**Kick-off: bottle-loading robot for packing halls**

Small food packers still lift bottles off the filling line by hand and carry them to packing. They want a robot that does both jobs: a collaborative robot arm on a self-navigating wheeled base. We expect to sell 50 a year.

**The work**
- Bottles are 58 mm in diameter and 168 mm tall, weigh 0.37 kg full and have flat screw caps. They wait in threes, 87 mm apart, on a belt 650 mm above the floor, up to 400 mm out from the vehicle's side.
- The robot takes three at a time and carries nine per trip in the customer's open-front bin (350 × 256 × 94 mm).
- Customers will fit other tools: 5 kg payload, on a face to ISO 9409-1-50-4-M6.

**The vehicle**
- At most 800 × 520 mm in plan, arm aside. At most 125 kg, for the goods lifts.
- At least 1 m/s. Three hours between charges at an average of 300 W, on 24 V.
- It must keep its wheels on the floor with 5 kg at full reach.
- One person must be able to change the battery with the arm in place.

**Surroundings**
- Dry hall, IP20, level sealed floor.
- People walk in the same aisles. The vehicle must detect a person on every side and meet ISO 3691-4. Stop controls must be within reach.

**Money and means**
- Build cost: at most €35,000 each. Tooling: at most €10,000 in all.
- We are an integrator with a small machine shop. Our nylon printer takes pieces up to 400 mm long, and the mill's vise opens to 150 mm.

Please come back with a layout, the load cases and a list of what remains to be tested.

The designer's answer:

## What the belt and the bin ask

The widest point of the vehicle's body lies 229 mm from its centre line, so the farthest bottle stands 229 + 400 = 629 mm from an arm on that line. With a 168 mm bottle under a 132 mm gripper, the wrist works about 1,050 mm above the floor.

The load cases are:
- three bottles, 1.1 kg, all day
- 5 kg at the tool face, at full stretch
- the same 5 kg trying to tip a narrow vehicle
- 125 kg to start and stop

## Layout

| Choice | Taken | Rejected, and why |
|---|---|---|
| Arm | Six axes | A SCARA needs 267 mm of vertical stroke from belt to bin, plus the lift off the belt, on a column that reaches above 950 mm |
| Arm's place | Rear, 172 mm behind the middle, bin in front | In the middle, with the bin's open front forward, foot and bin need 74.5 + 350 = 424.5 mm; even an 800 mm vehicle has 400 |
| Grip | Suction on the caps | Fingers round the bodies: a row has 7 mm to each bin wall |
| Running gear | Drive wheel and front castor on a rocker, each side | Six wheels on a rigid frame: a hollow leaves a drive wheel hanging |
| Battery | In a keel under the deck | On the deck it sits 111 mm higher and takes the electronics' floor |
| Against tipping | Slow the arm as its reach grows | Ballast uses up the lift's 125 kg |

## Reach

The links are 425 and 392.2 mm, with another 99.7 mm to the tool axis. The shoulder axis lies 537 mm above the floor. At belt height the arm plane gives √(817² − 513²) + 99.7 = 736 mm. With the 133 mm side offset, that is 748 mm from the base axis. Lifting the bottles by 50 mm leaves 705 mm, still over 629.

## Two joint modules, six axes

Six different joints would mean six sets of patterns and spares. I use one large module for base, shoulder and elbow, and one small module for the wrists; only the second wrist's housing has a longer branch. Each has a frameless motor, a hollow 100:1 strain wave gear with crossed-roller output bearing, a pin brake and two encoders.

| Axis | Torque asked | Rated / peak |
|---|---|---|
| Base | 5 kg at 4 m/s², twice what the controller allows at full reach: 5 × 4 × 0.93 = 19 N m, plus the arm's inertia | 67 / 150 N m |
| Shoulder | 5 kg alone, tool plumb: 5 × 9.81 × 0.917 = 45 N m; with arm and gripper about 123 (estimate) | 67 / 150 |
| Elbow | tool plumb: 5 × 9.81 × 0.492 = 24 N m, plus forearm and gripper | 67 / 150 |
| Wrist 1 | about 11 N m (estimate) | 7.8 / 28 |
| Wrist 2 | tool level, load at its face: 5 × 9.81 × 0.0996 = 4.9 N m, plus the tool | 7.8 / 28 |
| Wrist 3 | little while the tool hangs plumb | 7.8 / 28 |

At 70% gear efficiency the large motor gives 0.12 N m/A × 20 A × 100 × 0.7 = 168 N m, and the small one, at 4 A, 33.6 N m. Both exceed the peaks. At 180°/s the motors turn at 3,000 rpm and make 0.12 × 314 = 38 V, so the arm runs on 48 V from a converter.

The shoulder gear falls short of the brief: 123 N m against 67 rated. A larger one would hold 5 kg at full stretch without end, but it would make three joints heavier; that choice waits for the buyer's answer. The bottles stay within the rated torque out to about 740 mm (estimate).

The upper tube is 88 × 4 mm. At its bored ends 150 N m gives 150,000 / 18,900 = 8 MPa. Even with 123 N m along all 425 mm it bends by less than 0.2 mm. In the foot, 123 N m puts 2 × 123 / (4 × 0.066) = 930 N on an M8 screw.

## Holding a bottle by its cap

A bottle lifted at 4 m/s² pulls with 0.373 × 13.8 = 5.1 N. A 20 mm cup at 60 kPa holds about 15 N. Each stem has a 0.4 mm orifice, so two open cups still leave about 35 kPa, or 8.5 N, on the third (estimate). Pump and valves sit in the gripper, so no air hose runs along the arm. Cups resist peel poorly, so with bottles on, the tool stays within 5° of plumb and speeds up gently sideways.

## Staying on the floor

Each rocker pivots 82 mm ahead of its drive wheel and 152 mm behind the front castor's swivel. With the castor trailing by 25 mm, the vehicle's weight loads wheel and castor 127 to 82, about 3 to 2, without a spring. Between the castors a drive wheel can rise 8 mm and drop 12.

Starting 125 kg at 1 m/s² takes 125 N, or 3.1 N m a wheel. The gear motors are rated at 8 N m. The controller stops the vehicle on the same ramp, which asks no more.

With 5 kg out sideways, the floor's reaction moves an estimated 123 / (115 × 9.81) = 0.109 m from the middle at rest. A tool at 1 m/s and 4 m/s² would add about 34 mm, which makes 143 mm. Rear castors that trail inward stand at 140 mm, so at full reach the controller allows only 0.7 m/s and 2 m/s². That halves the acceleration and the square of the speed, and so the addition: 109 + 17 = 126 mm. It costs time with heavy loads.

## Seeing people

Two safety scanners at opposite corners look through a slot round the body, 177 mm above the floor. Each covers one end and one side. Stop buttons sit on the rear and left of the enclosure. They are low, so a radio stop receiver joins the same two-channel chain. Passers-by carry no radio button, so the buttons must rise to hand height, with one more on the right; their place has to be worked out around the arm's sweep.

## Pieces and how we make them

Fifty a year doesn't repay dies or injection moulds, and €10,000 doesn't buy them for this many parts.

| Pieces | Material | Process and what it asks |
|---|---|---|
| Joint housings, elbow bend | A356 | Sand cast on one core; the housings' gear, stator and carrier seats bored in one clamping |
| Arm tubes and end pieces | 6061-T6 | Drawn tube with bored seats; turned ends, bonded and pinned |
| Output and tool flanges | 7075-T6 | Turned |
| Rotor shafts; brake stars | C45 | Turned; laser-cut and reamed |
| Deck, keel, top frame | S235 | Laser-cut; the keel is bent; holes in wide plates are drilled in jigs |
| Swing arms | 6061-T6 | Milled from plate |
| Rails, arm plate | 6061-T6 | Sawn bar; the 190 mm arm plate is too wide for the vise and gets a drill jig |
| Body covers, lids, gripper shells | PA12 | Printed; body split at its creases, longest piece 380 mm |
| Top cover | ABS | Vacuum-formed: at 716 mm it is too long to print |
| Enclosure, hatch | 304 | Laser-cut; the enclosure is folded |

Gears, motors, scanners, castors, wheel drives, controllers and battery are bought. The bin is the customer's type.

## Cables

Power and a bus pair run inside the arm, through every hollow shaft, from board to board. They are held on both sides of each joint, so no crimp takes the twist. In the base, looms hang on four lacing bars. One plug pair parts the top module's control loom from the base's.

## Assembly and service

1. Weld battery stop and keel to the deck, and the cross shafts to the keel; fit posts, rockers, castors and electronics.
2. Fit side covers, nose and tail, then the top frame with its scanners, and the top cover.
3. Bolt the top module's tray and rails on from below with four M10 screws, build the rest of the module on them, then fit the corner covers.
4. Slide in the battery and close its strap and door.
5. Build the arm upward from the foot, joint by joint; plug the boards, then close the lids.
6. Fit gripper and bin.

For a battery change, four screws free door and strap, and 9.8 kg slides out of the tail.

## Check against the brief

The model that follows doesn't have the raised stop buttons, the supply buffer and the sprung rear castor mounts yet; all three must be in it before release.

| Target | Verdict |
|---|---|
| Bottles 400 mm out, belt at 650 mm | Met: 705 mm from the base axis with the bottles lifted by 50 mm, 629 needed |
| Three at a time, nine per trip | Three cups at 87 mm and three rows fit; grip, and the arm's way to the rear row, to be tested |
| 5 kg payload | Missed for continuous duty: beyond about 610 mm the shoulder exceeds its gear's rating, and wrist 1 can exceed its own at any reach, depending on how the tool is held; both carry it only in passing. Question to the buyer: is that enough, or are larger gears worth a heavier, dearer arm? |
| ISO 9409-1-50-4-M6 | Met: four M6 on a 50 mm circle, 31.5 mm pilot, 6 mm pin hole |
| 800 × 520 mm | Met: 716 × 457, and 480 wide while the rear castors trail outward |
| 125 kg | 110 kg by estimate; to be weighed |
| 1 m/s | Met: 1.1 m/s |
| 3 h at 300 W, 24 V | To be tested: 50 Ah give 24 × 50 × 0.8 / 300 = 3.2 h when age has left 80% of the capacity; 40 Ah would give 2.6 h. The larger battery brings the keel down to 20 mm off the floor, so the way over lift sills is to be tested too |
| Wheels stay down | Missed at a power loss, until the arm has its buffer; with power on, 126 mm against 140 at the lower limit, to be tested |
| Battery change by one person | Met: four screws, then 9.8 kg comes out at the tail, below the arm |
| All-round detection, ISO 3691-4, IP20 | To be tested |
| Stop controls within reach | Missed for passers-by: two buttons, both low, none on the right; to be tested with the radio stop |
| €35,000; €10,000 tooling | Not costed; served by two shared joint modules, sand castings and printed covers. Parts and tooling must be priced before release |

Weak spots, all still open:
- A power loss drops the brake pins, and that stop isn't limited against tipping. A buffer ahead of the arm contactor must feed the arm, its controller's logic and the safety controller until the arm has come to rest on its ramp; its size has to be worked out.
- The rear castors are fixed to the frame, so a step of 2 to 3 mm under one can unload a drive wheel. They need sprung mounts in place of their steel spacers, worked out against tipping too.
- The shoulder sweeps the bin's rear row, so the controller bars 100° of base rotation while that row is filled. The arm's paths round that sector, to belts on either side, have yet to be worked out.

design.py (build123d, millimetres) builds the pieces and their assembly, and ends with product, the parts list, where each made piece names the folder of its shop programs. Its other words: bodies: what moves as one, the first standing still; joins: how the copies of a body hold; joints: a tree, each at 0 in the pose drawn; stops: copies that meet at the end of a range; couples: gears, screws, belts and cables; rolls: how it runs on the floor; order: each copy with the way it comes from, and how far; show: about six seconds of the product at work; along: threaded on before the wire is fixed; yearly: how many are made in a year; spec: the ratings, loads, sizes and flows of such a product; drives: what moves each axis; tools: tool points with their payload; harnesses: wires and cables with their ends, holds and runs, cut to length. Part 1 of 4:

FILE: design.py
"""Mobile manipulator: a six-axis 5 kg cobot with a three-bottle suction gripper, on a self-navigating base."""
from collections import defaultdict
from functools import cache
from math import copysign, cos, degrees, dist, radians, sin, tan
from types import SimpleNamespace as Sizes

from build123d import *


# ---------------------------------------------------------------- arm
ARM_X = -172  # base axis, behind the middle of the vehicle
SHOULDER_HEIGHT, SHOULDER_OFFSET = 162.5, 138
UPPER_ARM, ELBOW_OFFSET, FOREARM = 425, 131, 392.2
WRIST_1, WRIST_2, WRIST_3 = 126.3, 99.7, 99.6
POSE = (180, 13, -83, -20, 0, 0)
FIT, SEAM_FIT, BOND, PRESS = 0.04, 0.1, 0.06, 0.012  # on the diameter: play of a pilot, a seam and a bonded seat; a bearing's interference
BAND_T, BAND_STRETCH, SLIDE_T, SEAM_GAP, SCREW_SINK = 1, 0.01, 0.8, 1, 0.3
LID_WALL, LID_BEAD, WASHER_T, BOARD_T, BOARD_LIFT = 2, 2.5, 0.5, 1.6, 15
GASKET_T, GASKET_GAP = 3, 2  # closed-cell foam, squeezed by a third when the lid seats on its standoffs
STAR_LIFT, STAR_T, STAR_TEETH, NECK_L, FRICTION_T, FRICTION_GRIP = 1, 5, 4, 8, 0.5, 0.1
STAR_RIM, STAR_ROOT, STAR_TIP = 2.5, 3.2, 1.8  # a light star with springy arms: caught at 3000 rpm, the large one gives up 0.14 J at about 1 kN
BRAKE_PIN_Z, BRAKE_STROKE, BEARING_FLOAT, LINER_T = 4, 3, 0.4, 0.7
RING_LIFT, RING_STEP, RING_T, RING_GAP, SHIELD_T = 0.6, 0.4, 3, 1, 1.5  # the encoder rings sit on shoulders, with a steel wall between their magnets
TUBE_STEP, TUBE_BUSH_T, TUBE_BUSH_L = 0.5, 1, 3  # the cable tube's free end runs in a bush in the board that reads it

# A joint module lies along z, from its output up to its lid, with its branch along +x. All inside sizes
LARGE = Sizes(
    name="Large", r=59, end=-57, reach=80, blend=8, rim=41, slant=19, top=74, crown=8, band=12,
    spigot=53, socket=12, ring_m=4, ring_n=10, ring_l=12, hollow=50, hollow_from=42, window=(46, 12, -10, 42), room=51.5,
    gear=25, gear_r=55, gear_t=8, seat=-43, body_r=45, body_top=-23, gear_pcr=51, gear_m=4, gear_n=12, gear_l=16, gear_bore=14.5,
    out_r=38, out_z=-60, out_pcr=28.5, out_l=12, web=6, dish=41,
    in_r=21, in_z=-19, in_pcr=17.75, in_m=3, in_n=6, in_l=25,
    stator_r=42.5, stator_z=-16, stack=18, coil=5.5, gap_r=31.5, land=2, hub_r=25.5, hub_top=2,
    ledge=12, bearing="6805", journal=12.5, race=18.5, race_w=7, bearing_z=9, abut=14.25, carrier_top=18,
    neck=11.5, bore=10, tube=9, tube_bore=7.5, star=24, out_ring=15.5, out_reader=13.3, track=(18.5, 24.5), track_t=3.5, brim_t=1.5, motor_reader=21,
    post_r=46.5, post_m=3, post_angles=(45, 135, 225, 315), post_l=25, lead_angle=90, lead_r=35, lead_d=9, notch=38,
    brake_angle=270, solenoid=(22, 14, 12), pin=5, pin_guide=10, ear_t=3, ear_m=4, ear_l=12, brake_grams=(26, 3.7),
    plugs=dict(J1=(0, -27), J2=(27, 0), J3=(0, 35), J4=(19, -38), J5=(-27, 0)), rated=67, peak=150, grams=(850, 420, 170, 260, 168, 141, 44),
    motor_rated=1.9, motor_peak=3.8, ohms=0.15, peak_amps=20, phase_leads=2, phase_awg=18)
SMALL = Sizes(
    name="Small", r=39, end=-46.5, reach=52.2, blend=4, rim=31, slant=14, top=58, crown=6, band=8,
    spigot=34, socket=8.5, ring_m=3, ring_n=8, ring_l=10, hollow=31, hollow_from=30, window=(28.5, 9, -8, 25), room=33.5,
    gear=14, gear_r=35, gear_t=6, seat=-36, body_r=27, body_top=-21, gear_pcr=32, gear_m=3, gear_n=8, gear_l=12, gear_bore=7,
    out_r=22.5, out_z=-49, out_pcr=17, out_l=8, web=4, dish=26,
    in_r=13.5, in_z=-17, in_pcr=10.6, in_m=2, in_n=4, in_l=20,
    stator_r=25, stator_z=-14, stack=12, coil=4, gap_r=17.5, land=1.5, hub_r=13, hub_top=-1,
    ledge=6, bearing="6802", journal=7.5, race=12, race_w=5, bearing_z=3.5, abut=8.5, carrier_top=10.5,
    neck=6.75, bore=5.5, tube=5, tube_bore=3.5, star=14.5, out_ring=11.5, out_reader=9.3, track=(14.5, 19.5), track_t=3, brim_t=1, motor_reader=16.5,
    post_r=29, post_m=2.5, post_angles=(60, 180, 300), post_l=20, lead_angle=120, lead_r=19.6, lead_d=6, notch=24,
    brake_angle=240, solenoid=(13, 10, 8), pin=4, pin_guide=4, ear_t=2, ear_m=2.5, ear_l=8, brake_grams=(7, 1.7),
    plugs=dict(J1=(7, -17), J2=(15, 0), J3=(-16, 15.5), J4=(-8, -21)), rated=7.8, peak=28, grams=(270, 125, 55, 70, 43, 39, 27),
    motor_rated=0.37, motor_peak=0.75, ohms=1.4, peak_amps=4, phase_leads=1, phase_awg=22)
WRIST_2_REACH = WRIST_1 + SMALL.end - SEAM_GAP
# The gears' rated torque carries 5 kg without end out to 610, and three bottles out to 740; beyond that the controller allows it in passing, and never more than their peak.
# Against tipping it slows the joints as the reach grows, to 0.7 m/s and 2 m/s2 at the tool, ramped stops included: with 5 kg the floor's reaction
# then stays within 126 of the middle sideways and 177 rearward, and castors that trail inward stand at 140 and 205.
RATIO, JOINT_SPEED, AIR_GAP, MAGNET_OVERHANG = 100, 180, 0.6, 1
TORQUE_CONSTANT = 0.12  # N m/A: both motors are wound to reach 3000 rpm under load on the 48 V bus

FOOT_R, FOOT_RIM, FOOT_CONE_TOP, FOOT_PCR, FOOT_BORE = 74.5, 20, 88, 66, 50  # four M8 on 132, two 8 mm pins
FOOT_H = SHOULDER_HEIGHT + LARGE.end - SEAM_GAP
RECESS_R, RECESS_AT, RECESS_FLARE = 8.5, 67.5, 35
UPPER_R, UPPER_WALL, FLARE_RIM, FLARE_H, TUBE_LAP = 44, 4, 5, 18, 25
FORE_R, FORE_WALL, FORE_COLLAR = 37.5, 2.5, 2
SEAT_CUT, SEAT_L = 0.5, TUBE_LAP + 1  # the ends of the drawn tubes are bored true for their spigots
UPPER_SEAT, FORE_SEAT = UPPER_R - UPPER_WALL + SEAT_CUT, FORE_R - FORE_WALL + SEAT_CUT
BEND_R, BEND_END, BEND_WALL = 42, 114, 5
ROOT = Sizes(name="Elbow", r=BEND_R + BAND_T, band=14, spigot=34, socket=16, ring_m=5, ring_n=12, ring_l=16)  # the forearm's seam: 150 N m asks 735 N of a screw that grips with 1060
LINK_PIN, LINK_PIN_L, LINK_PIN_AT = 4, 8, 12  # a cross pin clocks each end piece in its tube
BEND_FACE = ELBOW_OFFSET + LARGE.end - SEAM_GAP
BEND_ROWS = [(0, 60, 58, 0), (4, 36, 57, 20), (21, 15, 53, 43), (52, 3, 47, 67), (BEND_END - ROOT.band, 0, BEND_R, 90)]  # x, z, radius, turn
TOOL_H = WRIST_3 + SMALL.end - SEAM_GAP
TOOL_R, TOOL_T, TOOL_PCR, TOOL_PILOT, TOOL_PIN = 31.5, 9, 25, 15.75, 6  # ISO 9409-1-50-4-M6
SENSOR_R, SENSOR_T, SENSOR_PCR, SENSOR_HUB_PCR, TOOL_WEB = 28, 9, 23, 10, 3
SENSOR_SCREW_PCR, SENSOR_PIN, SENSOR_PIN_L, SENSOR_HUB_PIN = 18, 3, 8, 13  # six screws and a dowel on each side of the force sensor
TOOL_PLUGS = dict(J1=(0, 0), J2=(0, 11), J3=(0, -10))
TOOL_BOARD_R, TOOL_BOARD_LIFT, TOOL_SOCKET_Z = 28, 5, 36

# ---------------------------------------------------------------- gripper and load
ADAPTER_T, ROOF_PAD, GRIP_WALL = 4, 10, 3
SLEEVE_R, SLEEVE_HEAD_R, SLEEVE_HEAD_T = 5.5, 9, 2  # the roof hangs on the heads of four sleeves
ORIFICE_D, ORIFICE_L, ORIFICE_AT, STEM_TAP = 0.4, 5, 6, 13  # an open cup takes 1.2 l/min: with two open the third keeps 0.35 bar, and a bottle needs 0.15
ROOF_TOP, ROOF_EAVE, ROOF_Z = (72, 68), (272, 136), -40
TUB_TOP, TUB_FLOOR, TUB_Z = (262, 128), (244, 116), -90
GRIP_POSTS = [(x, y) for x in (-106, 106) for y in (-40, 16)]
# A cup bears 0.11 N m of peel, and 0.05 at 0.35 bar: with bottles on, the controller keeps the tool within 5 degrees of plumb and the peel under 0.035.
CUP_PITCH, CUP_Y, STEM_L, CUP_H = 87, 38, 22, 20
MANIFOLD_L, MANIFOLD_W = 200, 20
BOTTLE_R, BOTTLE_H = 29, 168
BIN_X, BIN_L, BIN_W, BIN_H, BIN_NOSE, BIN_LIP, BIN_WALL = -48, 318, 256, 94, 32, 50, 3
BIN_FOOT = 5.5  # its closed floor stands on a rim
BIN_FLARE, BIN_RIM = 3, 10  # a row of bottles has 7 to spare on each side, and 10 at the flared rim
# The rear row stands in the shoulder's sweep from -130 to -230 degrees of the base joint: the controller bars that sector while the row is filled,
# and serves the right side with the arm leaning over the other way.
ROW_X, ROW_PITCH = 12, 62

# ---------------------------------------------------------------- base
BODY_L, BODY_W, BODY_R, SIDE_BULGE, NOSE_BULGE = 700, 432, 60, 10, 5
SKIRT_Z, NOSE_Z, BELT_Z, SLOT_Z, SLOT_TOP, EAVE_Z, BASE_H = 35, 50, 98, 150, 188, 250, 282
COVER_WALL, COVER_GAP = 3, 0.6
SIDE_FROM, SIDE_TO, NOSE_Y, NOSE_NECK, CORNER_SEAM = -184, 196, 93, 67, 288
NECK_TOP, NECK_DEPTH = 166, 88
SCAN_Z, SCAN_WINDOW = (NECK_TOP + SLOT_TOP) / 2, 20  # the scanners sweep through the slit over nose and tail: each sees its whole end and its whole side
WAIST = [(210, 160), (284, 75)]
CAP_L, CAP_W, CAP_R, CAP_H, CAP_T, CAP_EDGE, CAP_DRAFT = 716, 456, 66, 30, 3, 8, 4
BUMPER_Z, BUMPER_H, BUMPER_T = 234, 15, 8
IRON_T, IRON_H, IRON_POST, IRON_ROW = 5, 25, 16, 7.5  # behind each bumper a bent flat bar hangs on two posts under the top frame
IRON_Z, IRON_R, IRON_LEGS = BUMPER_Z + BUMPER_H - IRON_H / 2, BODY_R - COVER_WALL, (92, 58)
REFLECTOR, REFLECTOR_Z, REFLECTOR_X, REFLECTOR_Y = (38, 18, 2), 200, 228, 129
FINGER_RECESS, FINGER_Z = (54, 20, 0.8), 222
LIGHT_FROM, LIGHT_TO, LIGHT_SECTION = -164, 192, [(176, 0), (223, 0), (223, 2), (182, 15), (176, 15)]
LIGHT_HOLLOW = [(178, 2), (212, 2), (212, 3.4), (181.7, 13), (178, 13)]
CAMERA_Z, CAMERA_SIZE = 119, (25, 22, 86)
SCANNER_AT, SCANNER_HEAD_R = (274, 166), 33
SCANNER_EARS, SCANNER_EAR_T = [(48, 0), (-22, -48), (22, -48)], 7  # three screws from below; shims under the ears level the scan
WHEEL_R, WHEEL_W, AXLE_X, TRACK = 50, 34, 28, 360
FRONT_CASTOR_X, REAR_CASTOR_X, REAR_CASTOR_Y, CASTOR_TRAIL = 262, -230, 165, 25
CASTOR_H, CASTOR_PLATE, CASTOR_HOLES, CASTOR_PLATE_T = 122, (74, 64, 8), (58, 48), 4
# Chassis
DECK_Z, DECK_T, DECK_SIZE = 130, 6, (682, 414, 52)
TOP_T, TOP_SIZE, POST_R = 6, (694, 426, 57), 12.5
BOSS_R, BOSS_H, BOSS_SHANK_R, BOSS_SHANK_L = 13.8, CAP_T + 0.4, 10, 14  # the bosses locate the cover, and the top module bears on them
POST_XS, POST_Y = (-215, 0, 200), 100
POSTS = [(x, s * POST_Y) for x in POST_XS for s in (-1, 1)]
MOUNTS = [(x, y) for x in (-220, 220) for y in (-160, 160)]  # four M10 screws, from below behind the corner covers: the top module lifts off with its arm
KEEL_FROM, KEEL_TO, KEEL_W, KEEL_Z, KEEL_T = -266, 185, 152, 20, 3
BATTERY, MAT_T, BATTERY_STOP = (356, 142, 100), 2, (120, 46, 6)  # it lies in the keel, under the deck and all wiring: with door and strap off, it slides out by the tail
BATTERY_X, BATTERY_Z = KEEL_FROM + BATTERY[0] / 2, KEEL_Z + KEEL_T + MAT_T
BATTERY_GRIP, BATTERY_GRIP_Z, BATTERY_BAR = (28, 96, 46), 51, (8, 12)  # a sunk handle in its rear face
DOCK_X, DOCK, DOCK_FLANGE, DOCK_SCREW_Y, DOCK_TOP = 52, (28, 36, 26), (52, 64), 26, 150  # it slides onto a plug that hangs through the deck
DOCK_PIN, DOCK_PIN_L, DOCK_PIN_Y, DOCK_PIN_Z = 6, 16, 8, 113
STRAP_W, STRAP_T, STRAP_L, STRAP_H, BATTERY_PAD, PAD_SQUEEZED = 120, 3, 54, 42, (110, 20, 6), 4
DOOR_SCREW_Y, DOOR_SCREW_Z, DOOR_SEAT = 24, 100, 7
TIE_MOUNT, GLAND_D, LACING_W, LACING_T, POWER_Z, LOOM_Z = (19, 19, 5), 24, 10, 3, 212, 244
# Each swing arm is a rocker with the drive wheel behind its pivot and the front castor ahead: the vehicle's own weight presses both down, 3 to 2.
# The controller ramps at 1 m/s2; in a stop the tyres give 2.3.
PIVOT_X, STOP_X, PIVOT_Z = 110, 150, 66
STOP_PLAY, STOP_DROP = 2.5, 0.5  # between the castors a drive wheel rises 8 and drops 12
SHAFT_R, SHAFT_JOURNAL, SWING_Y, SWING_T, SWING_TOP, SWING_LOW = 12.5, 9, 134, 20, 82, 34
FRONT_CASTOR_Y, NOSE_FROM, NOSE_TO = SWING_Y + SWING_T / 2, 148, 218
PAD_T, PAD_TAIL_W, PAD_SCREW_XS, PAD_PLAY = DECK_Z - CASTOR_H, 40, (162, 190), (7, 3)
GEARBOX_HOLES = [(x, z) for x in (-24, 24) for z in (-8, 22)]
COVER_SCREWS = [(x, s * y) for x, y in ((-110, 199), (135, 199), (212, 199), (330, 112), (330, 45), (-274, 199), (-330, 112), (-330, 45)) for s in (-1, 1)]
SONARS, SONAR_PITCH, SONAR_Z = [(x, y) for x, side in ((-304, 92), (304, 50)) for y in (-side, side)], 26, 42  # they look out under nose and tail
SONAR_SCREWS = [(x, y + s * SONAR_PITCH / 2) for x, y in SONARS for s in (-1, 1)]
MOTOR_WAYS, MOTOR_WAY, TOP_WAY, EARTH_AT = [(-160, -85), (-160, 85)], (44, 16), (-60, 0), (-266, -104)

# ---------------------------------------------------------------- top module
BOX_L, BOX_W, BOX_T, BOX_GAP = 622, 394, 1.5, 0.5
TRAY, RAIL, ARM_PLATE, CROSS_BAR_W = (600, 360, 6), (548, 25, 70), (190, 345, 15), 25
HATCH_X, HATCH, HATCH_T, HATCH_OPENING = BIN_X + BIN_L / 2, (BIN_L - 7, BIN_W - 11, 4), 3, (274, 228, 6)  # it lies on a gasket, and the bin's foot rim stands round it
HATCH_SEAL, BAR_XS, HATCH_SCREW_Y = 5.5, (BIN_X + 11, BIN_X + BIN_L - 11), 105
HATCH_SCREWS = [(x, s * HATCH_SCREW_Y) for x in BAR_XS for s in (-1, 1)]
FAN_S, FAN_T, FAN_PITCH, FAN_BORE, FAN_HUB, DUCT_R, DUCT_WALL = 60, 25, 50, 57, 31, 25, 2
STOP_BUTTON_Z, STOP_BUTTON_AT, FRONT_STOP_X, STOP_DEPTH = -46, 95, 266, 20  # stop and reset in the rear wall, and a second stop at the front of the left wall
VENT_X, VENT_N, VENT_PITCH, TRAY_WAY_D, TOP_WAY_D = 70, 8, 10, 70, 64
DECK_TOP, TOP_Z, TRAY_TOP = DECK_Z + DECK_T, BASE_H - BOSS_H - TOP_T, BASE_H + TRAY[2]
BOX_H = TRAY[2] + RAIL[2] + ARM_PLATE[2] + BOX_T
BOX_TOP = BASE_H + BOX_H
BIN_FLOOR = BOX_TOP + BIN_FOOT + BIN_WALL

# Bought units with two screw ears: x, y, turn, length, width, height
EAR, EAR_T = 7, 2
DECK_UNITS = {
    "Wheel controller": (-108, -118, 0, 140, 44, 50), "Safety controller": (100, -115, 0, 130, 70, 50),
    "Computer": (100, 115, 0, 140, 70, 45), "Light and sonar module": (-148, 120, 0, 76, 44, 35), "Router": (-40, 128, 0, 83, 25, 74),
    "Fuse block": (165, 0, 90, 120, 44, 40), "Wheel contactor": (232, -10, 90, 80, 56, 50), "Charger": (-224, 0, 90, 146, 76, 56), "Radio stop receiver": (-40, 16, 0, 70, 46, 32)}
TRAY_UNITS = {"Arm controller": (HATCH_X, -42, 0, 240, 140, 66), "DC converter": (167, 73, 0, 130, 74, 62), "Arm contactor": (21, 80, 0, 60, 55, 62)}
GRIP_UNITS = {"Vacuum pump": (-55, -22, 0, 70, 34, 36), "Vacuum valve": (66, -22, 0, 50, 34, 30)}

# Metric screws: pitch, clearance hole, head diameter, key size
METRIC = {2: (0.4, 2.4, 3.8, 1.5), 2.5: (0.45, 2.9, 4.5, 2), 3: (0.5, 3.4, 5.5, 2.5), 4: (0.7, 4.5, 7, 3), 5: (0.8, 5.5, 8.5, 4),
          6: (1, 6.6, 10, 5), 8: (1.25, 9, 13, 6), 10: (1.5, 11, 16, 8)}
SUNK_HEAD = 2.24  # ISO 10642
UP, DOWN = (0, 0, 1), (0, 0, -1)
ON = (Align.CENTER, Align.CENTER, Align.MIN)
CUT = Mode.SUBTRACT


# ================================================================ features
def polar(r, angle, z=0):
    return (r * cos(radians(angle)), r * sin(radians(angle)), z)


def spread(n):
    """n even angles that straddle the x axis."""
    return [(k + 0.5) * 360 / n for k in range(n)]


def broken(corners):
    """An outline in which a corner's third number is its chamfer."""
    out = []
    for before, corner, after in zip(corners[-1:] + corners[:-1], corners, corners[1:] + corners[:1]):
        if len(corner) == 2:
            out.append(corner)
            continue
        for other in (before, after):
            share = corner[2] / dist(corner[:2], other[:2])
            out.append(tuple(c + (o - c) * share for c, o in zip(corner[:2], other[:2])))
    return out


def outline(corners, plane=Plane.XY, radius=0):
    with BuildSketch(plane) as sketch:
        with BuildLine():
            Polyline(*broken(list(corners)), close=True)
        make_face()
        if radius:
            fillet(sketch.vertices(), radius)
    return sketch.sketch


def rounded(length, width, radius, z=0, at=(0, 0)):
    with BuildSketch(Plane.XY.offset(z)) as sketch:
        with Locations(at):
            RectangleRounded(length, width, radius)
    return sketch.sketch


def disc(plane, radius):
    with BuildSketch(plane) as sketch:
        Circle(radius)
    return sketch.sketch


def turn(section, mode=Mode.ADD):
    """Revolves a section of (radius, z) about z."""
    revolve(outline(section, Plane.XZ), Axis.Z, mode=mode)


def rod(radius, start, end, plane=Plane.XY, mode=Mode.ADD):
    extrude(disc(plane.offset(start), radius), end - start, mode=mode)


def upright(x, y):
    return Plane((x, y, 0))


def sleeve(inner, outer, low, high):
    return [(inner, low), (outer, low), (outer, high), (inner, high)]


def plain(at, along, d, depth, **more):
    """A through hole; more: countersink, counterbore (diameter, depth), reamed, blind."""
    return dict(at=tuple(at), along=tuple(along), d=d, depth=depth, **more)


def clear(at, along, m, depth, **more):
    return plain(at, along, METRIC[m][1], depth, **more)


def sunk(at, along, m, depth):
    return clear(at, along, m, depth, countersink=SUNK_HEAD * m + 2 * SCREW_SINK)


def tapped(at, along, m, depth, blind=True, **fine):
    pitch = fine.get("pitch", METRIC[m][0])
    return plain(at, along, round(m - pitch, 2), depth + 3 * pitch * blind, tap=m, thread=depth, blind=blind, **fine)


def drill(holes):
    """Cuts a table of holes into the part being built."""
    tools = []
    for h in holes:
        r, depth = h["d"] / 2, h["depth"]
        wall = [(r, 0), (r, depth)]
        if "tap" in h:
            wall = [(h["tap"] / 2, 0), (h["tap"] / 2, h["thread"])] + [(r, h["thread"]), (r, depth)] * h["blind"]
        if "countersink" in h:
            wall[:1] = [(h["countersink"] / 2, 0), (r, h["countersink"] / 2 - r)]
        if "counterbore" in h:
            across, deep = h["counterbore"]
            wall[:1] = [(across / 2, 0), (across / 2, deep), (r, deep)]
        point = r / tan(radians(59)) if h.get("blind") else 0
        tool = revolve(outline([(0, 0), *wall, (0, depth + point)], Plane.XZ), Axis.Z, mode=Mode.PRIVATE)
        tools.append(Plane(h["at"], z_dir=h["along"]) * tool)
    add(tools, mode=CUT)


def turned(section, holes=()):
    with BuildPart() as part:
        turn(section)
        if holes:
            drill(holes)
    return part.part


def plate(sketch, thickness, holes=()):
    with BuildPart() as part:
        extrude(sketch, thickness, dir=UP)
        if holes:
            drill(holes)
    return part.part


def spot(frame, *point):
    return tuple(round(v, 3) for v in (frame * Pos(*point)).position)


def way(frame, *vector):
    return tuple(round(v, 6) for v in (frame * Pos(*vector)).position - frame.position)


def facing(origin, z_dir, x_dir=None):
    return Location(Plane(origin, x_dir=x_dir, z_dir=z_dir))


# ================================================================ joint modules
# At a seam a spigot enters a socket and a ring of radial screws holds it; z points out of the socket's mouth.
def branch_seam(reach):
    return facing((reach, 0, 0), (1, 0, 0), UP)


def socket_holes(j, seam, radius, clock=0):
    return [sunk(spot(seam, *polar(radius, a + clock, -j.socket / 2)), way(seam, *polar(-1, a + clock)), j.ring_m, radius - j.spigot + 1) for a in spread(j.ring_n)]


def spigot_holes(j, z, inner):
    return [tapped(polar(j.spigot, a, z), polar(-1, a), j.ring_m, j.spigot - inner + 0.5, blind=False) for a in spread(j.ring_n)]


def socket(j, seam):
    """Bores a socket with its lead-in."""
    section = [(0, -j.socket), (j.spigot, -j.socket), (j.spigot, -0.5), (j.spigot + 0.5, 0), (0, 0)]
    add(seam * revolve(outline(section, Plane.XZ), Axis.Z, mode=Mode.PRIVATE), mode=CUT)


def rim_plane(j, lift=0):
    slant = radians(j.slant)
    return Plane((0, 0, j.rim + lift), x_dir=(cos(slant), 0, sin(slant)), z_dir=(-sin(slant), 0, cos(slant)))


def rim_oval(j, radius, plane):
    with BuildSketch(plane) as sketch:
        Ellipse(radius / cos(radians(j.slant)), radius)
    return sketch.sketch


def housing_skin(j, reach, stock=0):
    """Barrel and branch, blended."""
    with BuildPart() as skin:
        with Locations(Pos(0, 0, j.end - 20) * Rot(0, 0, 180)):
            Cylinder(j.r, j.top - j.end + 30, align=ON)
        rod(j.r - BAND_T, 0, reach + stock, Plane((0, 0, 0), x_dir=UP, z_dir=(1, 0, 0)))
        fillet([e for e in skin.edges() if e.geom_type not in (GeomType.LINE, GeomType.CIRCLE)], j.blend)
    return skin.part


def housing_hollow(j, reach):
    """The cored room in the branch, and the window that lets the wires up to the board."""
    near, half, low, high = j.window
    with BuildPart() as hollow:
        rod(j.hollow, j.hollow_from, reach, Plane.YZ)
        rod(j.r, -j.r, j.r, mode=CUT)
        extrude(outline([(-half, low), (half, low), (half, high), (-half, high)], Plane.YZ.offset(near), 5), j.r + 2 - near, dir=(1, 0, 0))
    return hollow.part


def housing_bores(j):
    """Radius and floor of the recess and of the seats for gear, stator and bearing carrier: all are bored from the output end, in one clamping."""
    return [(j.gear_r + 0.5, j.seat), (j.body_r, j.body_top + 1), (j.stator_r + BOND / 2, j.stator_z + j.stack), (j.stator_r - j.land, j.ledge)]


def housing_holes(j):
    return ([tapped(polar(j.gear_pcr, a, j.seat), UP, j.gear_m, j.gear_l - j.gear_t + 1.5) for a in spread(j.gear_n)],
            [tapped(polar(j.post_r, a, j.ledge), DOWN, j.post_m, 8) for a in j.post_angles])


def housing(j, reach):
    (recess, seat), (body, floor), (stator, shoulder), (land, ledge) = housing_bores(j)
    with BuildPart() as part:
        add(housing_skin(j, reach))
        split(bisect_by=rim_plane(j), keep=Keep.BOTTOM)
        split(bisect_by=Plane.XY.offset(j.end), keep=Keep.TOP)
        turn([(0, j.end), (recess, j.end), (recess, seat), (body, seat, 0.5), (body, floor), (stator, floor, 0.5), (stator, shoulder),
              (land, shoulder), (land, ledge, 0.5), (j.room, ledge), (j.room, j.top), (0, j.top)], CUT)
        add(housing_hollow(j, reach), mode=CUT)
        socket(j, branch_seam(reach))
        drill(sum(housing_holes(j), []) + socket_holes(j, branch_seam(reach), j.r - BAND_T))
    return part.part


def make_large_housing():
    return housing(LARGE, LARGE.reach)


def make_small_housing():
    return housing(SMALL, SMALL.reach)


def make_wrist_2_housing():
    return housing(SMALL, WRIST_2_REACH)


def board_z(j):
    return j.carrier_top + BOARD_LIFT


def ring_seats(j):
    """Heights of the shoulders for the motor's and the output's encoder ring."""
    star = j.carrier_top + STAR_LIFT
    return star + STAR_T + RING_LIFT, star + NECK_L + RING_LIFT


def lid_seat(j):
    return board_z(j) + BOARD_T + j.post_l


def lid_dome(j, inset):
    lift = GASKET_GAP / cos(radians(j.slant))
    with BuildPart() as dome:
        loft([rim_oval(j, j.r - inset, rim_plane(j, lift + LID_BEAD)), disc(Plane.XY.offset(j.top - inset), j.r - 4 - inset)], ruled=True)
        fillet(dome.faces().sort_by(Axis.Z)[-1].edges(), j.crown - inset)
    return dome.part


def lid(j):
    lift, head = GASKET_GAP / cos(radians(j.slant)), j.post_m + 0.8
    with BuildPart() as room:
        add(lid_dome(j, LID_WALL))
        with BuildSketch(Plane.XY.offset(lid_seat(j))):  # screw bosses
            for a in j.post_angles:
                with Locations(polar(j.post_r + 8, a)):
                    SlotCenterToCenter(16, 2 * (head + LID_WALL), rotation=a)
        extrude(amount=20, mode=CUT)
    with BuildPart() as part:
        add(lid_dome(j, 0))
        extrude(rim_oval(j, j.r + 1, rim_plane(j, lift)), LID_BEAD, dir=UP)
        add(room.part, mode=CUT)
        extrude(rim_oval(j, j.r - 4, rim_plane(j, lift)), LID_BEAD, dir=UP, mode=CUT)
        with BuildSketch(Plane.XY.offset(lid_seat(j) + LID_WALL)):  # screw recesses
            for a in j.post_angles:
                with Locations(polar(j.post_r + 8, a)):
                    SlotCenterToCenter(16, 2 * head, rotation=a)
        extrude(amount=20, mode=CUT)
        drill([clear(polar(j.post_r, a, lid_seat(j)), UP, j.post_m, LID_WALL) for a in j.post_angles])
    return part.part


def make_large_lid():
    return lid(LARGE)


def make_small_lid():
    return lid(SMALL)


def lid_gasket(j):
    with BuildPart() as part:
        extrude(rim_oval(j, j.r - 0.3, Plane.XY), GASKET_T)
        extrude(rim_oval(j, j.r - 4.3, Plane.XY), GASKET_T, mode=CUT)
    return part.part


def make_large_lid_gasket():
    return lid_gasket(LARGE)


def make_small_lid_gasket():
    return lid_gasket(SMALL)


def flange_section(j):
    low, high, under = j.end - SEAM_GAP - j.socket, j.end - 0.5, j.out_z - j.web
    rim = j.spigot - SEAM_FIT / 2
    return [(j.tube, under, 0.3), (j.dish, under), (j.dish, low), (rim, low, 0.5), (rim, high, 0.3), (j.out_r, high, 0.5), (j.out_r, j.out_z), (j.tube, j.out_z, 0.3)]


def flange_holes(j):
    return ([clear(polar(j.out_pcr, a, j.out_z), DOWN, j.gear_m, j.web) for a in spread(j.gear_n)]
            + [tapped(polar(j.spigot, a, j.end - SEAM_GAP - j.socket / 2), polar(-1, a), j.ring_m, j.ring_l - 3) for a in spread(j.ring_n)])


def make_large_output_flange():
    return turned(flange_section(LARGE), flange_holes(LARGE))


def make_small_output_flange():
    return turned(flange_section(SMALL), flange_holes(SMALL))


def cable_tube_section(j):
    """Lines the spinning bore, and carries the output's angle up to its encoder ring."""
    under, top, r, seat = j.out_z - j.web, board_z(j) + BOARD_T + 1.4, j.tube - BOND / 2, ring_seats(j)[1]
    return [(j.tube_bore, under - 2, 1), (j.tube + 2, under - 2), (j.tube + 2, under), (r, under), (r, seat), (r - TUBE_STEP, seat), (r - TUBE_STEP, top, 0.3), (j.tube_bore, top, 0.5)]


def make_large_cable_tube():
    return turned(cable_tube_section(LARGE))


def make_small_cable_tube():
    return turned(cable_tube_section(SMALL))


def rotor_shaft_section(j):
    low, star, hub, neck = j.in_z - 2, j.carrier_top + STAR_LIFT, j.hub_r - BOND / 2, j.neck - FIT / 2
    collar, magnets, above = j.hub_r + 2.5, j.stator_z - MAGNET_OVERHANG, j.bearing_z + j.race_w
    return [(j.bore, j.in_z), (j.in_r, j.in_z), (j.in_r, low, 0.3), (collar, low, 0.3), (collar, magnets), (hub, magnets), (hub, j.hub_top, 0.3),
            (j.abut, j.hub_top), (j.abut, j.bearing_z), (j.journal + PRESS / 2, j.bearing_z), (j.journal + PRESS / 2, above), (j.journal - 0.1, above + 1), (j.journal - 0.1, star),
            (neck, star), (neck, ring_seats(j)[0]), (neck - RING_STEP, ring_seats(j)[0]), (neck - RING_STEP, star + NECK_L, 0.3), (j.bore, star + NECK_L)]


def rotor_shaft_holes(j):
    return [clear(polar(j.in_pcr, a, j.in_z), UP, j.in_m, j.hub_top - j.in_z) for a in spread(j.in_n)]


def make_large_rotor_shaft():
    return turned(rotor_shaft_section(LARGE), rotor_shaft_holes(LARGE))


def make_small_rotor_shaft():
    return turned(rotor_shaft_section(SMALL), rotor_shaft_holes(SMALL))


def carrier_section(j):
    """The gear locates the rotor: this bearing finds its own place along the seat, and is bonded there."""
    roof, pilot, seat = j.bearing_z + j.race_w + BEARING_FLOAT, j.stator_r - j.land - BOND / 2, j.race + FIT / 2
    return [(seat, j.bearing_z, 0.3), (pilot, j.bearing_z, 0.5), (pilot, j.ledge), (j.room - 0.5, j.ledge, 0.3), (j.room - 0.5, j.carrier_top, 0.3),
            (j.race - 1.5, j.carrier_top), (j.race - 1.5, roof), (seat, roof)]


def solenoid_place(j):
    return Rot(0, 0, j.brake_angle) * Pos(j.star + 2 + j.solenoid[0] / 2, 0, j.carrier_top)


def solenoid_ears(j):
    return [(-3, s * (j.solenoid[1] / 2 + j.ear_m + 0.5)) for s in (-1, 1)]


def carrier_holes(j):
    deep = j.carrier_top - j.bearing_z
    return ([clear(polar(j.post_r, a, j.carrier_top), DOWN, j.post_m, j.carrier_top - j.ledge) for a in j.post_angles]
            + [plain(polar(j.lead_r, j.lead_angle, j.carrier_top), DOWN, j.lead_d, deep)]
            + [tapped(spot(solenoid_place(j), x, y, 0), DOWN, j.ear_m, deep, blind=False) for x, y in solenoid_ears(j)])


def make_large_bearing_carrier():
    return turned(carrier_section(LARGE), carrier_holes(LARGE))


def make_small_bearing_carrier():
    return turned(carrier_section(SMALL), carrier_holes(SMALL))


def star_outline(j):
    hub = j.neck + FRICTION_T + STAR_RIM
    arm = outline([(hub - 0.5, -STAR_ROOT / 2), (j.star, -STAR_TIP / 2), (j.star, STAR_TIP / 2), (hub - 0.5, STAR_ROOT / 2)])
    with BuildSketch() as sketch:
        Circle(hub)
        with PolarLocations(0, STAR_TEETH, start_angle=180 / STAR_TEETH):
            add(arm)
        fillet([v for v in sketch.vertices() if abs(v.Y) > 0.01 and Vector(v).length < hub + 0.1], 2)
        fillet([v for v in sketch.vertices() if Vector(v).length > j.star], 0.5)
    return sketch.sketch


def star_bore(j):
    return plain((0, 0, STAR_T), DOWN, 2 * (j.neck + FRICTION_T), STAR_T, reamed=True)


def star_wheel(j):
    return plate(star_outline(j), STAR_T, [star_bore(j)])


def make_large_brake_star():
    return star_wheel(LARGE)


def make_small_brake_star():
    return star_wheel(SMALL)


def board_notches(j):
    """Ways past a drive board for the bus, motor and brake wires: x, y, radius."""
    edge = j.room - 1
    return [(*polar(edge, a)[:2], r) for a, r in ((0, edge - j.notch), (j.lead_angle, j.lead_d), (j.brake_angle + 25, 3.5))]


def board_bore(j):
    return j.tube - TUBE_STEP + TUBE_BUSH_T


def drive_board(j):
    with BuildSketch() as sketch:
        Circle(j.room - 1)
        Circle(board_bore(j), mode=CUT)
        for x, y, r in board_notches(j):
            pierce([(x, y)], 2 * r)
        pierce([polar(j.post_r, a) for a in j.post_angles], j.post_m + 0.2)
    return plate(sketch.sketch, BOARD_T)


def make_large_drive_board():
    return drive_board(LARGE)


def make_small_drive_board():
    return drive_board(SMALL)


def band_size(seat):
    """Outer radius and wall of a rubber band, before it is stretched over its seat."""
    return seat + BAND_T, round(BAND_T + BAND_STRETCH * seat, 1)


def seam_band(seat, width):
    outer, wall = band_size(seat)
    return turned(sleeve(outer - wall, outer, -width, 0))


def make_large_seam_band():
    return seam_band(LARGE.r - BAND_T, LARGE.band)


def make_small_seam_band():
    return seam_band(SMALL.r - BAND_T, SMALL.band)


def make_elbow_seam_band():
    return seam_band(BEND_R, ROOT.band)


def make_large_slide_ring():
    return turned(sleeve(LARGE.spigot + 0.2, LARGE.r - 0.3, 0, SLIDE_T))


def make_small_slide_ring():
    return turned(sleeve(SMALL.spigot + 0.2, SMALL.r - 0.3, 0, SLIDE_T))


# ---------------------------------------------------------------- bought parts of a joint
def output_threads(j):
    return [tapped(polar(j.out_pcr, a, j.out_z), UP, j.gear_m, 2 * j.gear_m, blind=False) for a in spread(j.gear_n)]


def input_threads(j):
    return [tapped(polar(j.in_pcr, a, j.in_z), DOWN, j.in_m, 5.5, blind=False) for a in spread(j.in_n)]


def make_circular_spline(j):
    """The gear's case: circular spline and outer ring of the crossed roller bearing."""
    low, under, body = j.end + 0.5, j.seat - j.gear_t, j.body_r - FIT / 2
    return turned([(j.out_r + 0.3, low), (body, low, 0.5), (body, under), (j.gear_r, under), (j.gear_r, j.seat), (body, j.seat), (body, j.body_top, 0.8),
                   (j.in_r + 0.3, j.body_top), (j.in_r + 0.3, j.body_top - 2), (j.out_r - 4.7, j.body_top - 2), (j.out_r - 4.7, j.seat + 0.3), (j.out_r + 0.3, j.seat + 0.3)],
                  [clear(polar(j.gear_pcr, a, under), UP, j.gear_m, j.gear_t) for a in spread(j.gear_n)])


def make_flexspline(j):
    """The toothed cup on the inner ring of the crossed roller bearing."""
    r, top = j.out_r - FIT / 2, j.body_top - 2.5
    return turned([(j.gear_bore + 2.3, j.out_z), (r, j.out_z, 0.5), (r, j.seat), (j.out_r - 5, j.seat), (j.out_r - 5, top), (j.out_r - 6, top),
                   (j.out_r - 6, j.seat), (j.gear_bore + 2.3, j.seat)], output_threads(j))


def make_wave_generator(j):
    cam, top = j.out_r - 6.3, j.body_top - 2.5
    return turned([(j.gear_bore, j.out_z + 1), (j.gear_bore + 2, j.out_z + 1), (j.gear_bore + 2, top - 7), (cam, top - 7), (cam, top), (j.in_r - FIT / 2, top),
                   (j.in_r - FIT / 2, j.in_z, 0.5), (j.gear_bore, j.in_z)], input_threads(j))


def make_stator(j):
    with BuildPart() as part:
        turn(sleeve(j.gap_r, j.stator_r, j.stator_z, j.stator_z + j.stack))
        with Locations((0, 0, j.stator_z)), PolarLocations(j.gap_r, 18):
            Box(2.4, 1.2, j.stack, align=ON, mode=CUT)  # slot mouths
    return part.part


def make_windings(j):
    inner, outer, top = j.gap_r + 1.3, j.stator_r - j.land - 0.8, j.stator_z + j.stack
    with BuildPart() as part:
        turn([(inner, j.stator_z - j.coil, 1), (outer, j.stator_z - j.coil, 1), (outer, j.stator_z), (inner, j.stator_z)])
        turn([(inner, top), (outer, top), (outer, top + j.coil, 1), (inner, top + j.coil, 1)])
    return part.part


def make_rotor(j):
    low, length = j.stator_z - MAGNET_OVERHANG, j.stack + 2 * MAGNET_OVERHANG
    with BuildPart() as part:
        turn(sleeve(j.hub_r, j.gap_r - AIR_GAP, low, low + length))
        chamfer(part.edges().filter_by(GeomType.CIRCLE).sort_by(SortBy.RADIUS)[:2], 0.5)
        with Locations((0, 0, low)), PolarLocations(j.gap_r - AIR_GAP, 20):
            Box(4, 0.5, length, align=ON, mode=CUT)  # between the magnets
    return part.part


def make_inner_ring(j):
    r = j.journal + 0.32 * (j.race - j.journal)
    return turned([(j.journal, 0, 0.3), (r, 0), (r, j.race_w), (j.journal, j.race_w, 0.3)])


def make_outer_ring(j):
    r = j.journal + 0.32 * (j.race - j.journal) + 0.1
    return turned([(r, 0), (j.race, 0, 0.3), (j.race, j.race_w, 0.3), (r, j.race_w)])


def make_friction_ring(j):
    """Grips the star wheel, and lets it slip when the pin catches at speed; drawn with its waves free."""
    return turned(sleeve(j.neck - (FIT + FRICTION_GRIP) / 2, j.neck + FRICTION_T + FRICTION_GRIP / 2, 0, STAR_T))


def make_motor_encoder_ring(j):
    """A steel cup round the output's ring; the magnet track lies on its brim.
    It gives the joint's fine angle, also at power-up: the output's ring only has to tell the motor's turn, within 1.8 degrees.
    The drive takes each ring's stray field off the other's reading, from a table that it learns when the joint is calibrated."""
    (inner, outer), (low, high), wall = j.track, ring_seats(j), j.out_ring + RING_GAP
    floor, top = high - low - RING_LIFT, high - low + RING_T
    bed, brim = top - j.track_t, top - j.track_t - j.brim_t
    return turned([(j.neck - RING_STEP, 0, 0.1), (wall + SHIELD_T, 0), (wall + SHIELD_T, brim), (outer, brim), (outer, top), (inner, top), (inner, bed),
                   (wall + SHIELD_T, bed), (wall + SHIELD_T, top), (wall, top), (wall, floor), (j.neck - RING_STEP, floor)])


def make_output_encoder_ring(j):
    return turned([(j.tube - TUBE_STEP, 0, 0.1), (j.out_ring, 0), (j.out_ring, RING_T), (j.tube - TUBE_STEP, RING_T)])


def make_brake_solenoid(j):
    """Its steel nose guides the pin and takes the blow."""
    length, width, height = j.solenoid
    guide, (ear_x, ear_y) = j.pin_guide - length / 2, solenoid_ears(j)[1]
    axis = Plane((0, 0, BRAKE_PIN_Z), z_dir=(1, 0, 0))
    with BuildPart() as part:
        Box(length, width, height, align=ON)
        with Locations((ear_x, 0, 0)):
            Box(2 * j.ear_m + 1, 2 * (ear_y + j.ear_m) + 1, j.ear_t, align=ON)
        rod((j.pin + FIT) / 2, -length / 2, guide, axis, CUT)
        rod(j.pin / 2 + 0.75, guide, guide + 5 + BRAKE_STROKE, axis, CUT)
        drill([clear((x, y, 0), UP, j.ear_m, j.ear_t) for x, y in solenoid_ears(j)])
    return part.part


def make_brake_pin(j):
    front, axis = -j.solenoid[0] / 2, Plane((0, 0, BRAKE_PIN_Z), z_dir=(1, 0, 0))
    armature = front + j.pin_guide + BRAKE_STROKE
    with BuildPart() as part:
        rod(j.pin / 2, front - 1.4, armature, axis)
        rod(j.pin / 2 + 0.7, armature, armature + 5, axis)
    return part.part


def grommet(hole, bore, length):
    """Lines a hole down from z = 0, where its flange lies."""
    return turned([(bore / 2, -length), (hole / 2, -length, 0.3), (hole / 2, 0), (hole / 2 + 1, 0), (hole / 2 + 1, 1), (bore / 2, 1, 0.5)])


def make_lead_grommet(j):
    return grommet(j.lead_d, j.lead_d - 2 * LINER_T, j.carrier_top - j.bearing_z)


def make_tube_bush(j):
    bore, seat = j.tube - TUBE_STEP, board_bore(j)
    return turned([(bore, -TUBE_BUSH_L, 0.3), (seat, -TUBE_BUSH_L, 0.3), (seat, 0), (seat + 1, 0), (seat + 1, 1), (bore, 1)])


def make_tool_bus_grommet():
    return grommet(2 * SMALL.tube_bore, 2.2, 6)


def make_sealing_washer(j):
    return turned(sleeve(j.post_m / 2 + 0.1, j.post_m + 0.5, 0, WASHER_T))


def make_standoff(m, length, stud):
    with BuildPart() as part:
        with BuildSketch():
            RegularPolygon((m + 2.5) / 2, 6, major_radius=False)
        extrude(amount=length)
        rod(m / 2, -stud, 0)
        rod(m / 2, max(length - 7, 1), length, mode=CUT)
    return part.part


# ================================================================ links
FOOT_SEAM = Pos(0, 0, FOOT_H)
FOOT_SECTION = [(FOOT_BORE, 0, 0.5), (FOOT_R, 0, 0.5), (FOOT_R, FOOT_RIM - 1), (FOOT_R - 1, FOOT_RIM + 1), (LARGE.r - 0.4, FOOT_CONE_TOP), (LARGE.r - 0.4, FOOT_H - LARGE.band - 0.5),
                (LARGE.r - BAND_T, FOOT_H - LARGE.band), (LARGE.r - BAND_T, FOOT_H), (LARGE.spigot, FOOT_H, 0.5), (LARGE.spigot, FOOT_H - LARGE.socket), (FOOT_BORE, FOOT_H - LARGE.socket)]
FOOT_BOLTS = [polar(FOOT_PCR, a)[:2] for a in spread(4)]
FOOT_PINS = [(0, -62), (0, 62)]
FOOT_HOLES = ([plain((x, y, 0), UP, 8.5, FOOT_RIM) for x, y in FOOT_BOLTS] + [plain((x, y, 0), UP, 8.1, 11, blind=True) for x, y in FOOT_PINS]
              + socket_holes(LARGE, FOOT_SEAM, LARGE.r - BAND_T))


def recess_path():
    """A bolt recess on +x: mouth, round back, mouth."""
    x, y, _ = polar(RECESS_R, 90 + RECESS_FLARE)
    dx, dy, _ = polar(24, RECESS_FLARE)
    return [(RECESS_AT + x + dx, y + dy), (RECESS_AT + x, y), (RECESS_AT + x, -y), (RECESS_AT + x + dx, -y - dy)]

def make_foot():
    a, b, c, d = recess_path()
    with BuildSketch() as recess:
        with BuildLine():
            Polyline(c, d, a, b)
            ThreePointArc(b, (RECESS_AT - RECESS_R, 0), c)
        make_face()
    with BuildPart() as part:
        turn(FOOT_SECTION)
        with BuildSketch(Plane.XY.offset(FOOT_RIM)):
            with PolarLocations(0, 4, start_angle=45):
                add(recess.sketch)
        extrude(amount=FOOT_H, dir=UP, mode=CUT)
        drill(FOOT_HOLES)
    return part.part


def pin_seat(outer, inner, collar, angle=0):
    """Reamed in the same jig as the end piece's ring of screws."""
    return plain(polar(outer, angle, collar + LINK_PIN_AT), polar(-1, angle), LINK_PIN, outer - inner + 1, reamed=True)


def pin_holes(outer, wall, length):
    return [plain((outer, 0, z), (-1, 0, 0), LINK_PIN + 0.1, wall + 0.5) for z in (LINK_PIN_AT, length - LINK_PIN_AT)]


def forearm_end_section(j, play):
    return [(FORE_BORE, 0.5 - j.socket, 0.5), (j.spigot - play / 2, 0.5 - j.socket, 0.5), (j.spigot - play / 2, 0), (FORE_R, 0), (FORE_R, FORE_COLLAR),
            (FORE_SEAT - BOND, FORE_COLLAR), (FORE_SEAT - BOND, FORE_COLLAR + TUBE_LAP, 1), (FORE_LAP_BORE, FORE_COLLAR + TUBE_LAP), (FORE_LAP_BORE, FORE_LAP_BORE - FORE_BORE), (FORE_BORE, 0)]


FLARE_BORE, FORE_BORE, FORE_LAP_BORE = UPPER_R - UPPER_WALL - 4, SMALL.dish + 1, FORE_SEAT - 3
FLARE_SECTION = [(LARGE.dish + 3, 0.5 - LARGE.socket), (LARGE.spigot - SEAM_FIT / 2, 0.5 - LARGE.socket, 0.5), (LARGE.spigot - SEAM_FIT / 2, 0), (LARGE.r - 0.4, 0), (LARGE.r - 0.4, FLARE_RIM),
                 (UPPER_R + 1, FLARE_H), (UPPER_SEAT - BOND, FLARE_H), (UPPER_SEAT - BOND, FLARE_H + TUBE_LAP, 1),
                 (FLARE_BORE, FLARE_H + TUBE_LAP, 0.5), (FLARE_BORE, FLARE_H - 6), (LARGE.dish + 3, 3)]
FLARE_HOLES = spigot_holes(LARGE, -LARGE.socket / 2, LARGE.dish + 3) + [pin_seat(UPPER_SEAT, FLARE_BORE, FLARE_H)]
UPPER_TUBE_L = UPPER_ARM - 2 * (LARGE.reach + FLARE_H)
FORE_ROOT_SECTION, FORE_END_SECTION = forearm_end_section(ROOT, FIT), forearm_end_section(SMALL, SEAM_FIT)
FORE_ROOT_HOLES, FORE_END_HOLES = (spigot_holes(j, -j.socket / 2, FORE_BORE) + [pin_seat(FORE_SEAT, FORE_LAP_BORE, FORE_COLLAR, angle)] for j, angle in ((ROOT, 0), (SMALL, 180)))
FORE_TUBE_L = FOREARM - BEND_END - SMALL.reach - 2 * FORE_COLLAR
UPPER_TUBE, FORE_TUBE = (UPPER_R, UPPER_WALL, UPPER_TUBE_L), (FORE_R, FORE_WALL, FORE_TUBE_L)


def tube_section(outer, wall, length):
    bore, seat = outer - wall, outer - wall + SEAT_CUT
    return [(seat, 0, 0.5), (outer, 0), (outer, length), (seat, length, 0.5), (seat, length - SEAT_L), (bore, length - SEAT_L - 1), (bore, SEAT_L + 1), (seat, SEAT_L)]


def make_upper_arm_flare():
    return turned(FLARE_SECTION, FLARE_HOLES)


def make_upper_arm_tube():
    return turned(tube_section(*UPPER_TUBE), pin_holes(*UPPER_TUBE))


def make_forearm_root():
    return turned(FORE_ROOT_SECTION, FORE_ROOT_HOLES)


def make_forearm_end():
    return turned(FORE_END_SECTION, FORE_END_HOLES)


def make_forearm_tube():
    return turned(tube_section(*FORE_TUBE), pin_holes(*FORE_TUBE))


BEND_SEAMS = Pos(0, 0, BEND_FACE), branch_seam(BEND_END)
BEND_HOLES = socket_holes(LARGE, BEND_SEAMS[0], LARGE.r - BAND_T) + socket_holes(ROOT, BEND_SEAMS[1], BEND_R)


def bend_body(radii, stock=0):
    """The elbow's sweep through BEND_ROWS with these radii, and its two straight ends."""
    planes = [Plane((x, 0, z), x_dir=(cos(radians(a)), 0, sin(radians(a))), z_dir=(sin(radians(a)), 0, -cos(radians(a)))) for x, z, _, a in BEND_ROWS]
    with BuildPart() as body:
        loft([disc(plane, r) for plane, r in zip(planes, radii)])
        rod(radii[0], BEND_ROWS[0][1] - BEND_FACE - stock, 0, planes[0])
        rod(radii[-1], 0, BEND_END + stock - BEND_ROWS[-1][0], planes[-1])
    return body.part


BEND_OUTSIDE = [row[2] for row in BEND_ROWS]
BEND_INSIDE = [LARGE.hollow, *(r - BEND_WALL for r in BEND_OUTSIDE[1:-1]), SMALL.hollow]


def make_elbow_bend():
    with BuildPart() as part:
        add(bend_body(BEND_OUTSIDE))
        add(bend_body(BEND_INSIDE, 1), mode=CUT)
        socket(LARGE, BEND_SEAMS[0])
        socket(ROOT, BEND_SEAMS[1])
        drill(BEND_HOLES)
    return part.part


# The tool end stands on the tool face, z = 0.
SENSOR_TOP = TOOL_T + SENSOR_T
TOOL_FLOOR = SENSOR_TOP + TOOL_WEB
TOOL_SEAM = Pos(0, 0, TOOL_H)
SENSOR_LEAD = (0, -20)
SENSOR_SCREWS = [polar(SENSOR_SCREW_PCR, a + 30)[:2] for a in spread(6)]
TOOL_HOUSING_SECTION = [(TOOL_R + 0.5, 6.5), (SMALL.r - BAND_T, 6.5, 2), (SMALL.r - BAND_T, TOOL_H), (SMALL.spigot, TOOL_H, 0.5), (SMALL.spigot, TOOL_H - SMALL.socket),
                        (SMALL.hollow, TOOL_H - SMALL.socket), (SMALL.hollow, TOOL_FLOOR), (8, TOOL_FLOOR), (8, SENSOR_TOP), (SENSOR_R, SENSOR_TOP), (SENSOR_R, SENSOR_TOP - 2, 0.5), (TOOL_R + 0.5, SENSOR_TOP - 2)]
TOOL_HOUSING_HOLES = ([clear(polar(SENSOR_PCR, a, SENSOR_TOP), UP, 3, TOOL_WEB) for a in spread(4)] + [plain((*SENSOR_LEAD, SENSOR_TOP), UP, 8, TOOL_WEB)]
                      + [clear((x, y, SENSOR_TOP), UP, 3, TOOL_WEB) for x, y in SENSOR_SCREWS] + [plain((SENSOR_PCR, 0, SENSOR_TOP), UP, SENSOR_PIN, TOOL_WEB, reamed=True)]
                      + [tapped((0, SMALL.r - BAND_T, TOOL_SOCKET_Z), (0, -1, 0), 8, 8, blind=False, pitch=1)] + socket_holes(SMALL, TOOL_SEAM, SMALL.r - BAND_T))
TOOL_FLANGE_SECTION = [(TOOL_PILOT, 0, 0.5), (TOOL_R, 0, 0.5), (TOOL_R, TOOL_T, 0.5), (5, TOOL_T, 0.3), (5, 5), (TOOL_PILOT, 5)]
TOOL_FLANGE_HOLES = ([tapped(polar(TOOL_PCR, a), UP, 6, TOOL_T, blind=False) for a in spread(4)] + [plain((0, TOOL_PCR, 0), UP, TOOL_PIN, TOOL_T, reamed=True)]
                     + [sunk(polar(SENSOR_HUB_PCR, a, 5), UP, 3, TOOL_T - 5) for a in spread(6)] + [plain((SENSOR_HUB_PIN, 0, 5), UP, SENSOR_PIN, TOOL_T - 5, reamed=True)])
SENSOR_THREADS = ([tapped(polar(SENSOR_PCR, a, SENSOR_TOP), DOWN, 3, 6.5, blind=False) for a in spread(4)] + [tapped((x, y, SENSOR_TOP), DOWN, 3, 6.5, blind=False) for x, y in SENSOR_SCREWS]
                  + [tapped(polar(SENSOR_HUB_PCR, a, TOOL_T), UP, 3, 7.5, blind=False) for a in spread(6)])
SENSOR_PIN_HOLES = [plain((SENSOR_PCR, 0, SENSOR_TOP), DOWN, SENSOR_PIN + FIT, 5.5), plain((SENSOR_HUB_PIN, 0, TOOL_T), UP, SENSOR_PIN + FIT, 5.5)]


def make_tool_housing():
    return turned(TOOL_HOUSING_SECTION, TOOL_HOUSING_HOLES)


def make_tool_flange():
    return turned(TOOL_FLANGE_SECTION, TOOL_FLANGE_HOLES)


def make_tool_board():
    with BuildSketch() as sketch:
        Circle(TOOL_BOARD_R)
        pierce([polar(SENSOR_PCR, a) for a in spread(4)], 3.2)
        pierce([SENSOR_LEAD], 8)
    return plate(sketch.sketch, BOARD_T)


def make_force_sensor():
    r = SENSOR_R - FIT / 2
    return turned([(0, TOOL_T - 2), (5 - FIT / 2, TOOL_T - 2, 0.3), (5 - FIT / 2, TOOL_T), (18, TOOL_T), (18, TOOL_T + 1), (r, TOOL_T + 1), (r, SENSOR_TOP, 0.5), (0, SENSOR_TOP)], SENSOR_THREADS + SENSOR_PIN_HOLES)


def make_tool_socket():
    return turned([(0, -7), (4, -7), (4, 0), (5.5, 0), (5.5, 3), (4, 3), (4, 6), (0, 6)])


# ================================================================ gripper
ADAPTER_SECTION = [(10, -ADAPTER_T), (TOOL_R, -ADAPTER_T, 0.3), (TOOL_R, 0, 0.3), (TOOL_PILOT - FIT / 2, 0), (TOOL_PILOT - FIT / 2, 4, 0.5), (10, 4)]  # ISO 9409-1-50-4-M6
ADAPTER_HOLES = [clear(polar(TOOL_PCR, a, -ADAPTER_T), UP, 6, ADAPTER_T) for a in spread(4)] + [plain((0, TOOL_PCR, -ADAPTER_T), UP, TOOL_PIN + 0.2, ADAPTER_T)]
GRIP_FLOOR = TUB_Z + GRIP_WALL
GRIP_SHELF, GRIP_CABLE, GRIP_CABLE_HOLE = GRIP_FLOOR + 11, (0, 54), 7
CUP_XS = (-CUP_PITCH, 0, CUP_PITCH)
NIPPLE_Z = 4
STEM_THREAD, STEM_RELIEF = (8, 3, 12), 3.1  # M8, from, to
STEM_SECTION = [(2.1, STEM_TAP - STEM_L), (2.5, STEM_TAP - STEM_L), (2.5, -STEM_L), (5, -STEM_L, 0.5), (5, -8), (8, -5), (8, 0, 0.3), (STEM_RELIEF, 0), (STEM_RELIEF, STEM_THREAD[1]), (4, STEM_THREAD[1]), (4, STEM_THREAD[2], 0.8), (2.1, STEM_THREAD[2])]
# Each cup has a port, a hose and a non-return valve of its own: without power an open cup takes nothing from the others.
MANIFOLD_HOLES = [tapped((x, 0, -MANIFOLD_W / 2), UP, 8, 10) | {"depth": 16.5} for x in CUP_XS] + [tapped((x, -MANIFOLD_W / 2, NIPPLE_Z), (0, 1, 0), 5, 8, blind=False) for x in CUP_XS]


def make_gripper_adapter():
    return turned(ADAPTER_SECTION, ADAPTER_HOLES)


def make_gripper_roof():
    under = -ADAPTER_T - ROOF_PAD
    with BuildPart() as part:
        loft([rounded(*ROOF_EAVE, 8, ROOF_Z), rounded(*ROOF_EAVE, 8, ROOF_Z + GRIP_WALL), rounded(*ROOF_TOP, 8, -ADAPTER_T)], ruled=True)
        loft([rounded(ROOF_EAVE[0] - 80, ROOF_EAVE[1] - 20, 5, ROOF_Z), rounded(ROOF_TOP[0] + 20, ROOF_TOP[1], 5, under)], mode=CUT)
        for x, y in GRIP_POSTS:
            rod(5, ROOF_Z - 12, ROOF_Z, upright(x, y))
            rod(1.65, ROOF_Z - 12, ROOF_Z + 2, upright(x, y), CUT)
        rod(5.5, ROOF_Z, ROOF_Z + 10, upright(*GRIP_CABLE))
        drill([plain(polar(TOOL_PCR, a, under), UP, 2 * SLEEVE_R + 0.2, ROOF_PAD) for a in spread(4)] + [plain((*GRIP_CABLE, ROOF_Z), UP, GRIP_CABLE_HOLE, -ROOF_Z)])
    return part.part


def make_gripper_grommet():
    return grommet(GRIP_CABLE_HOLE, 3.9, 9)


def make_compression_sleeve():
    return turned([(3.3, -SLEEVE_HEAD_T), (SLEEVE_HEAD_R, -SLEEVE_HEAD_T, 0.3), (SLEEVE_HEAD_R, 0), (SLEEVE_R, 0), (SLEEVE_R, ROOF_PAD, 0.3), (3.3, ROOF_PAD)])
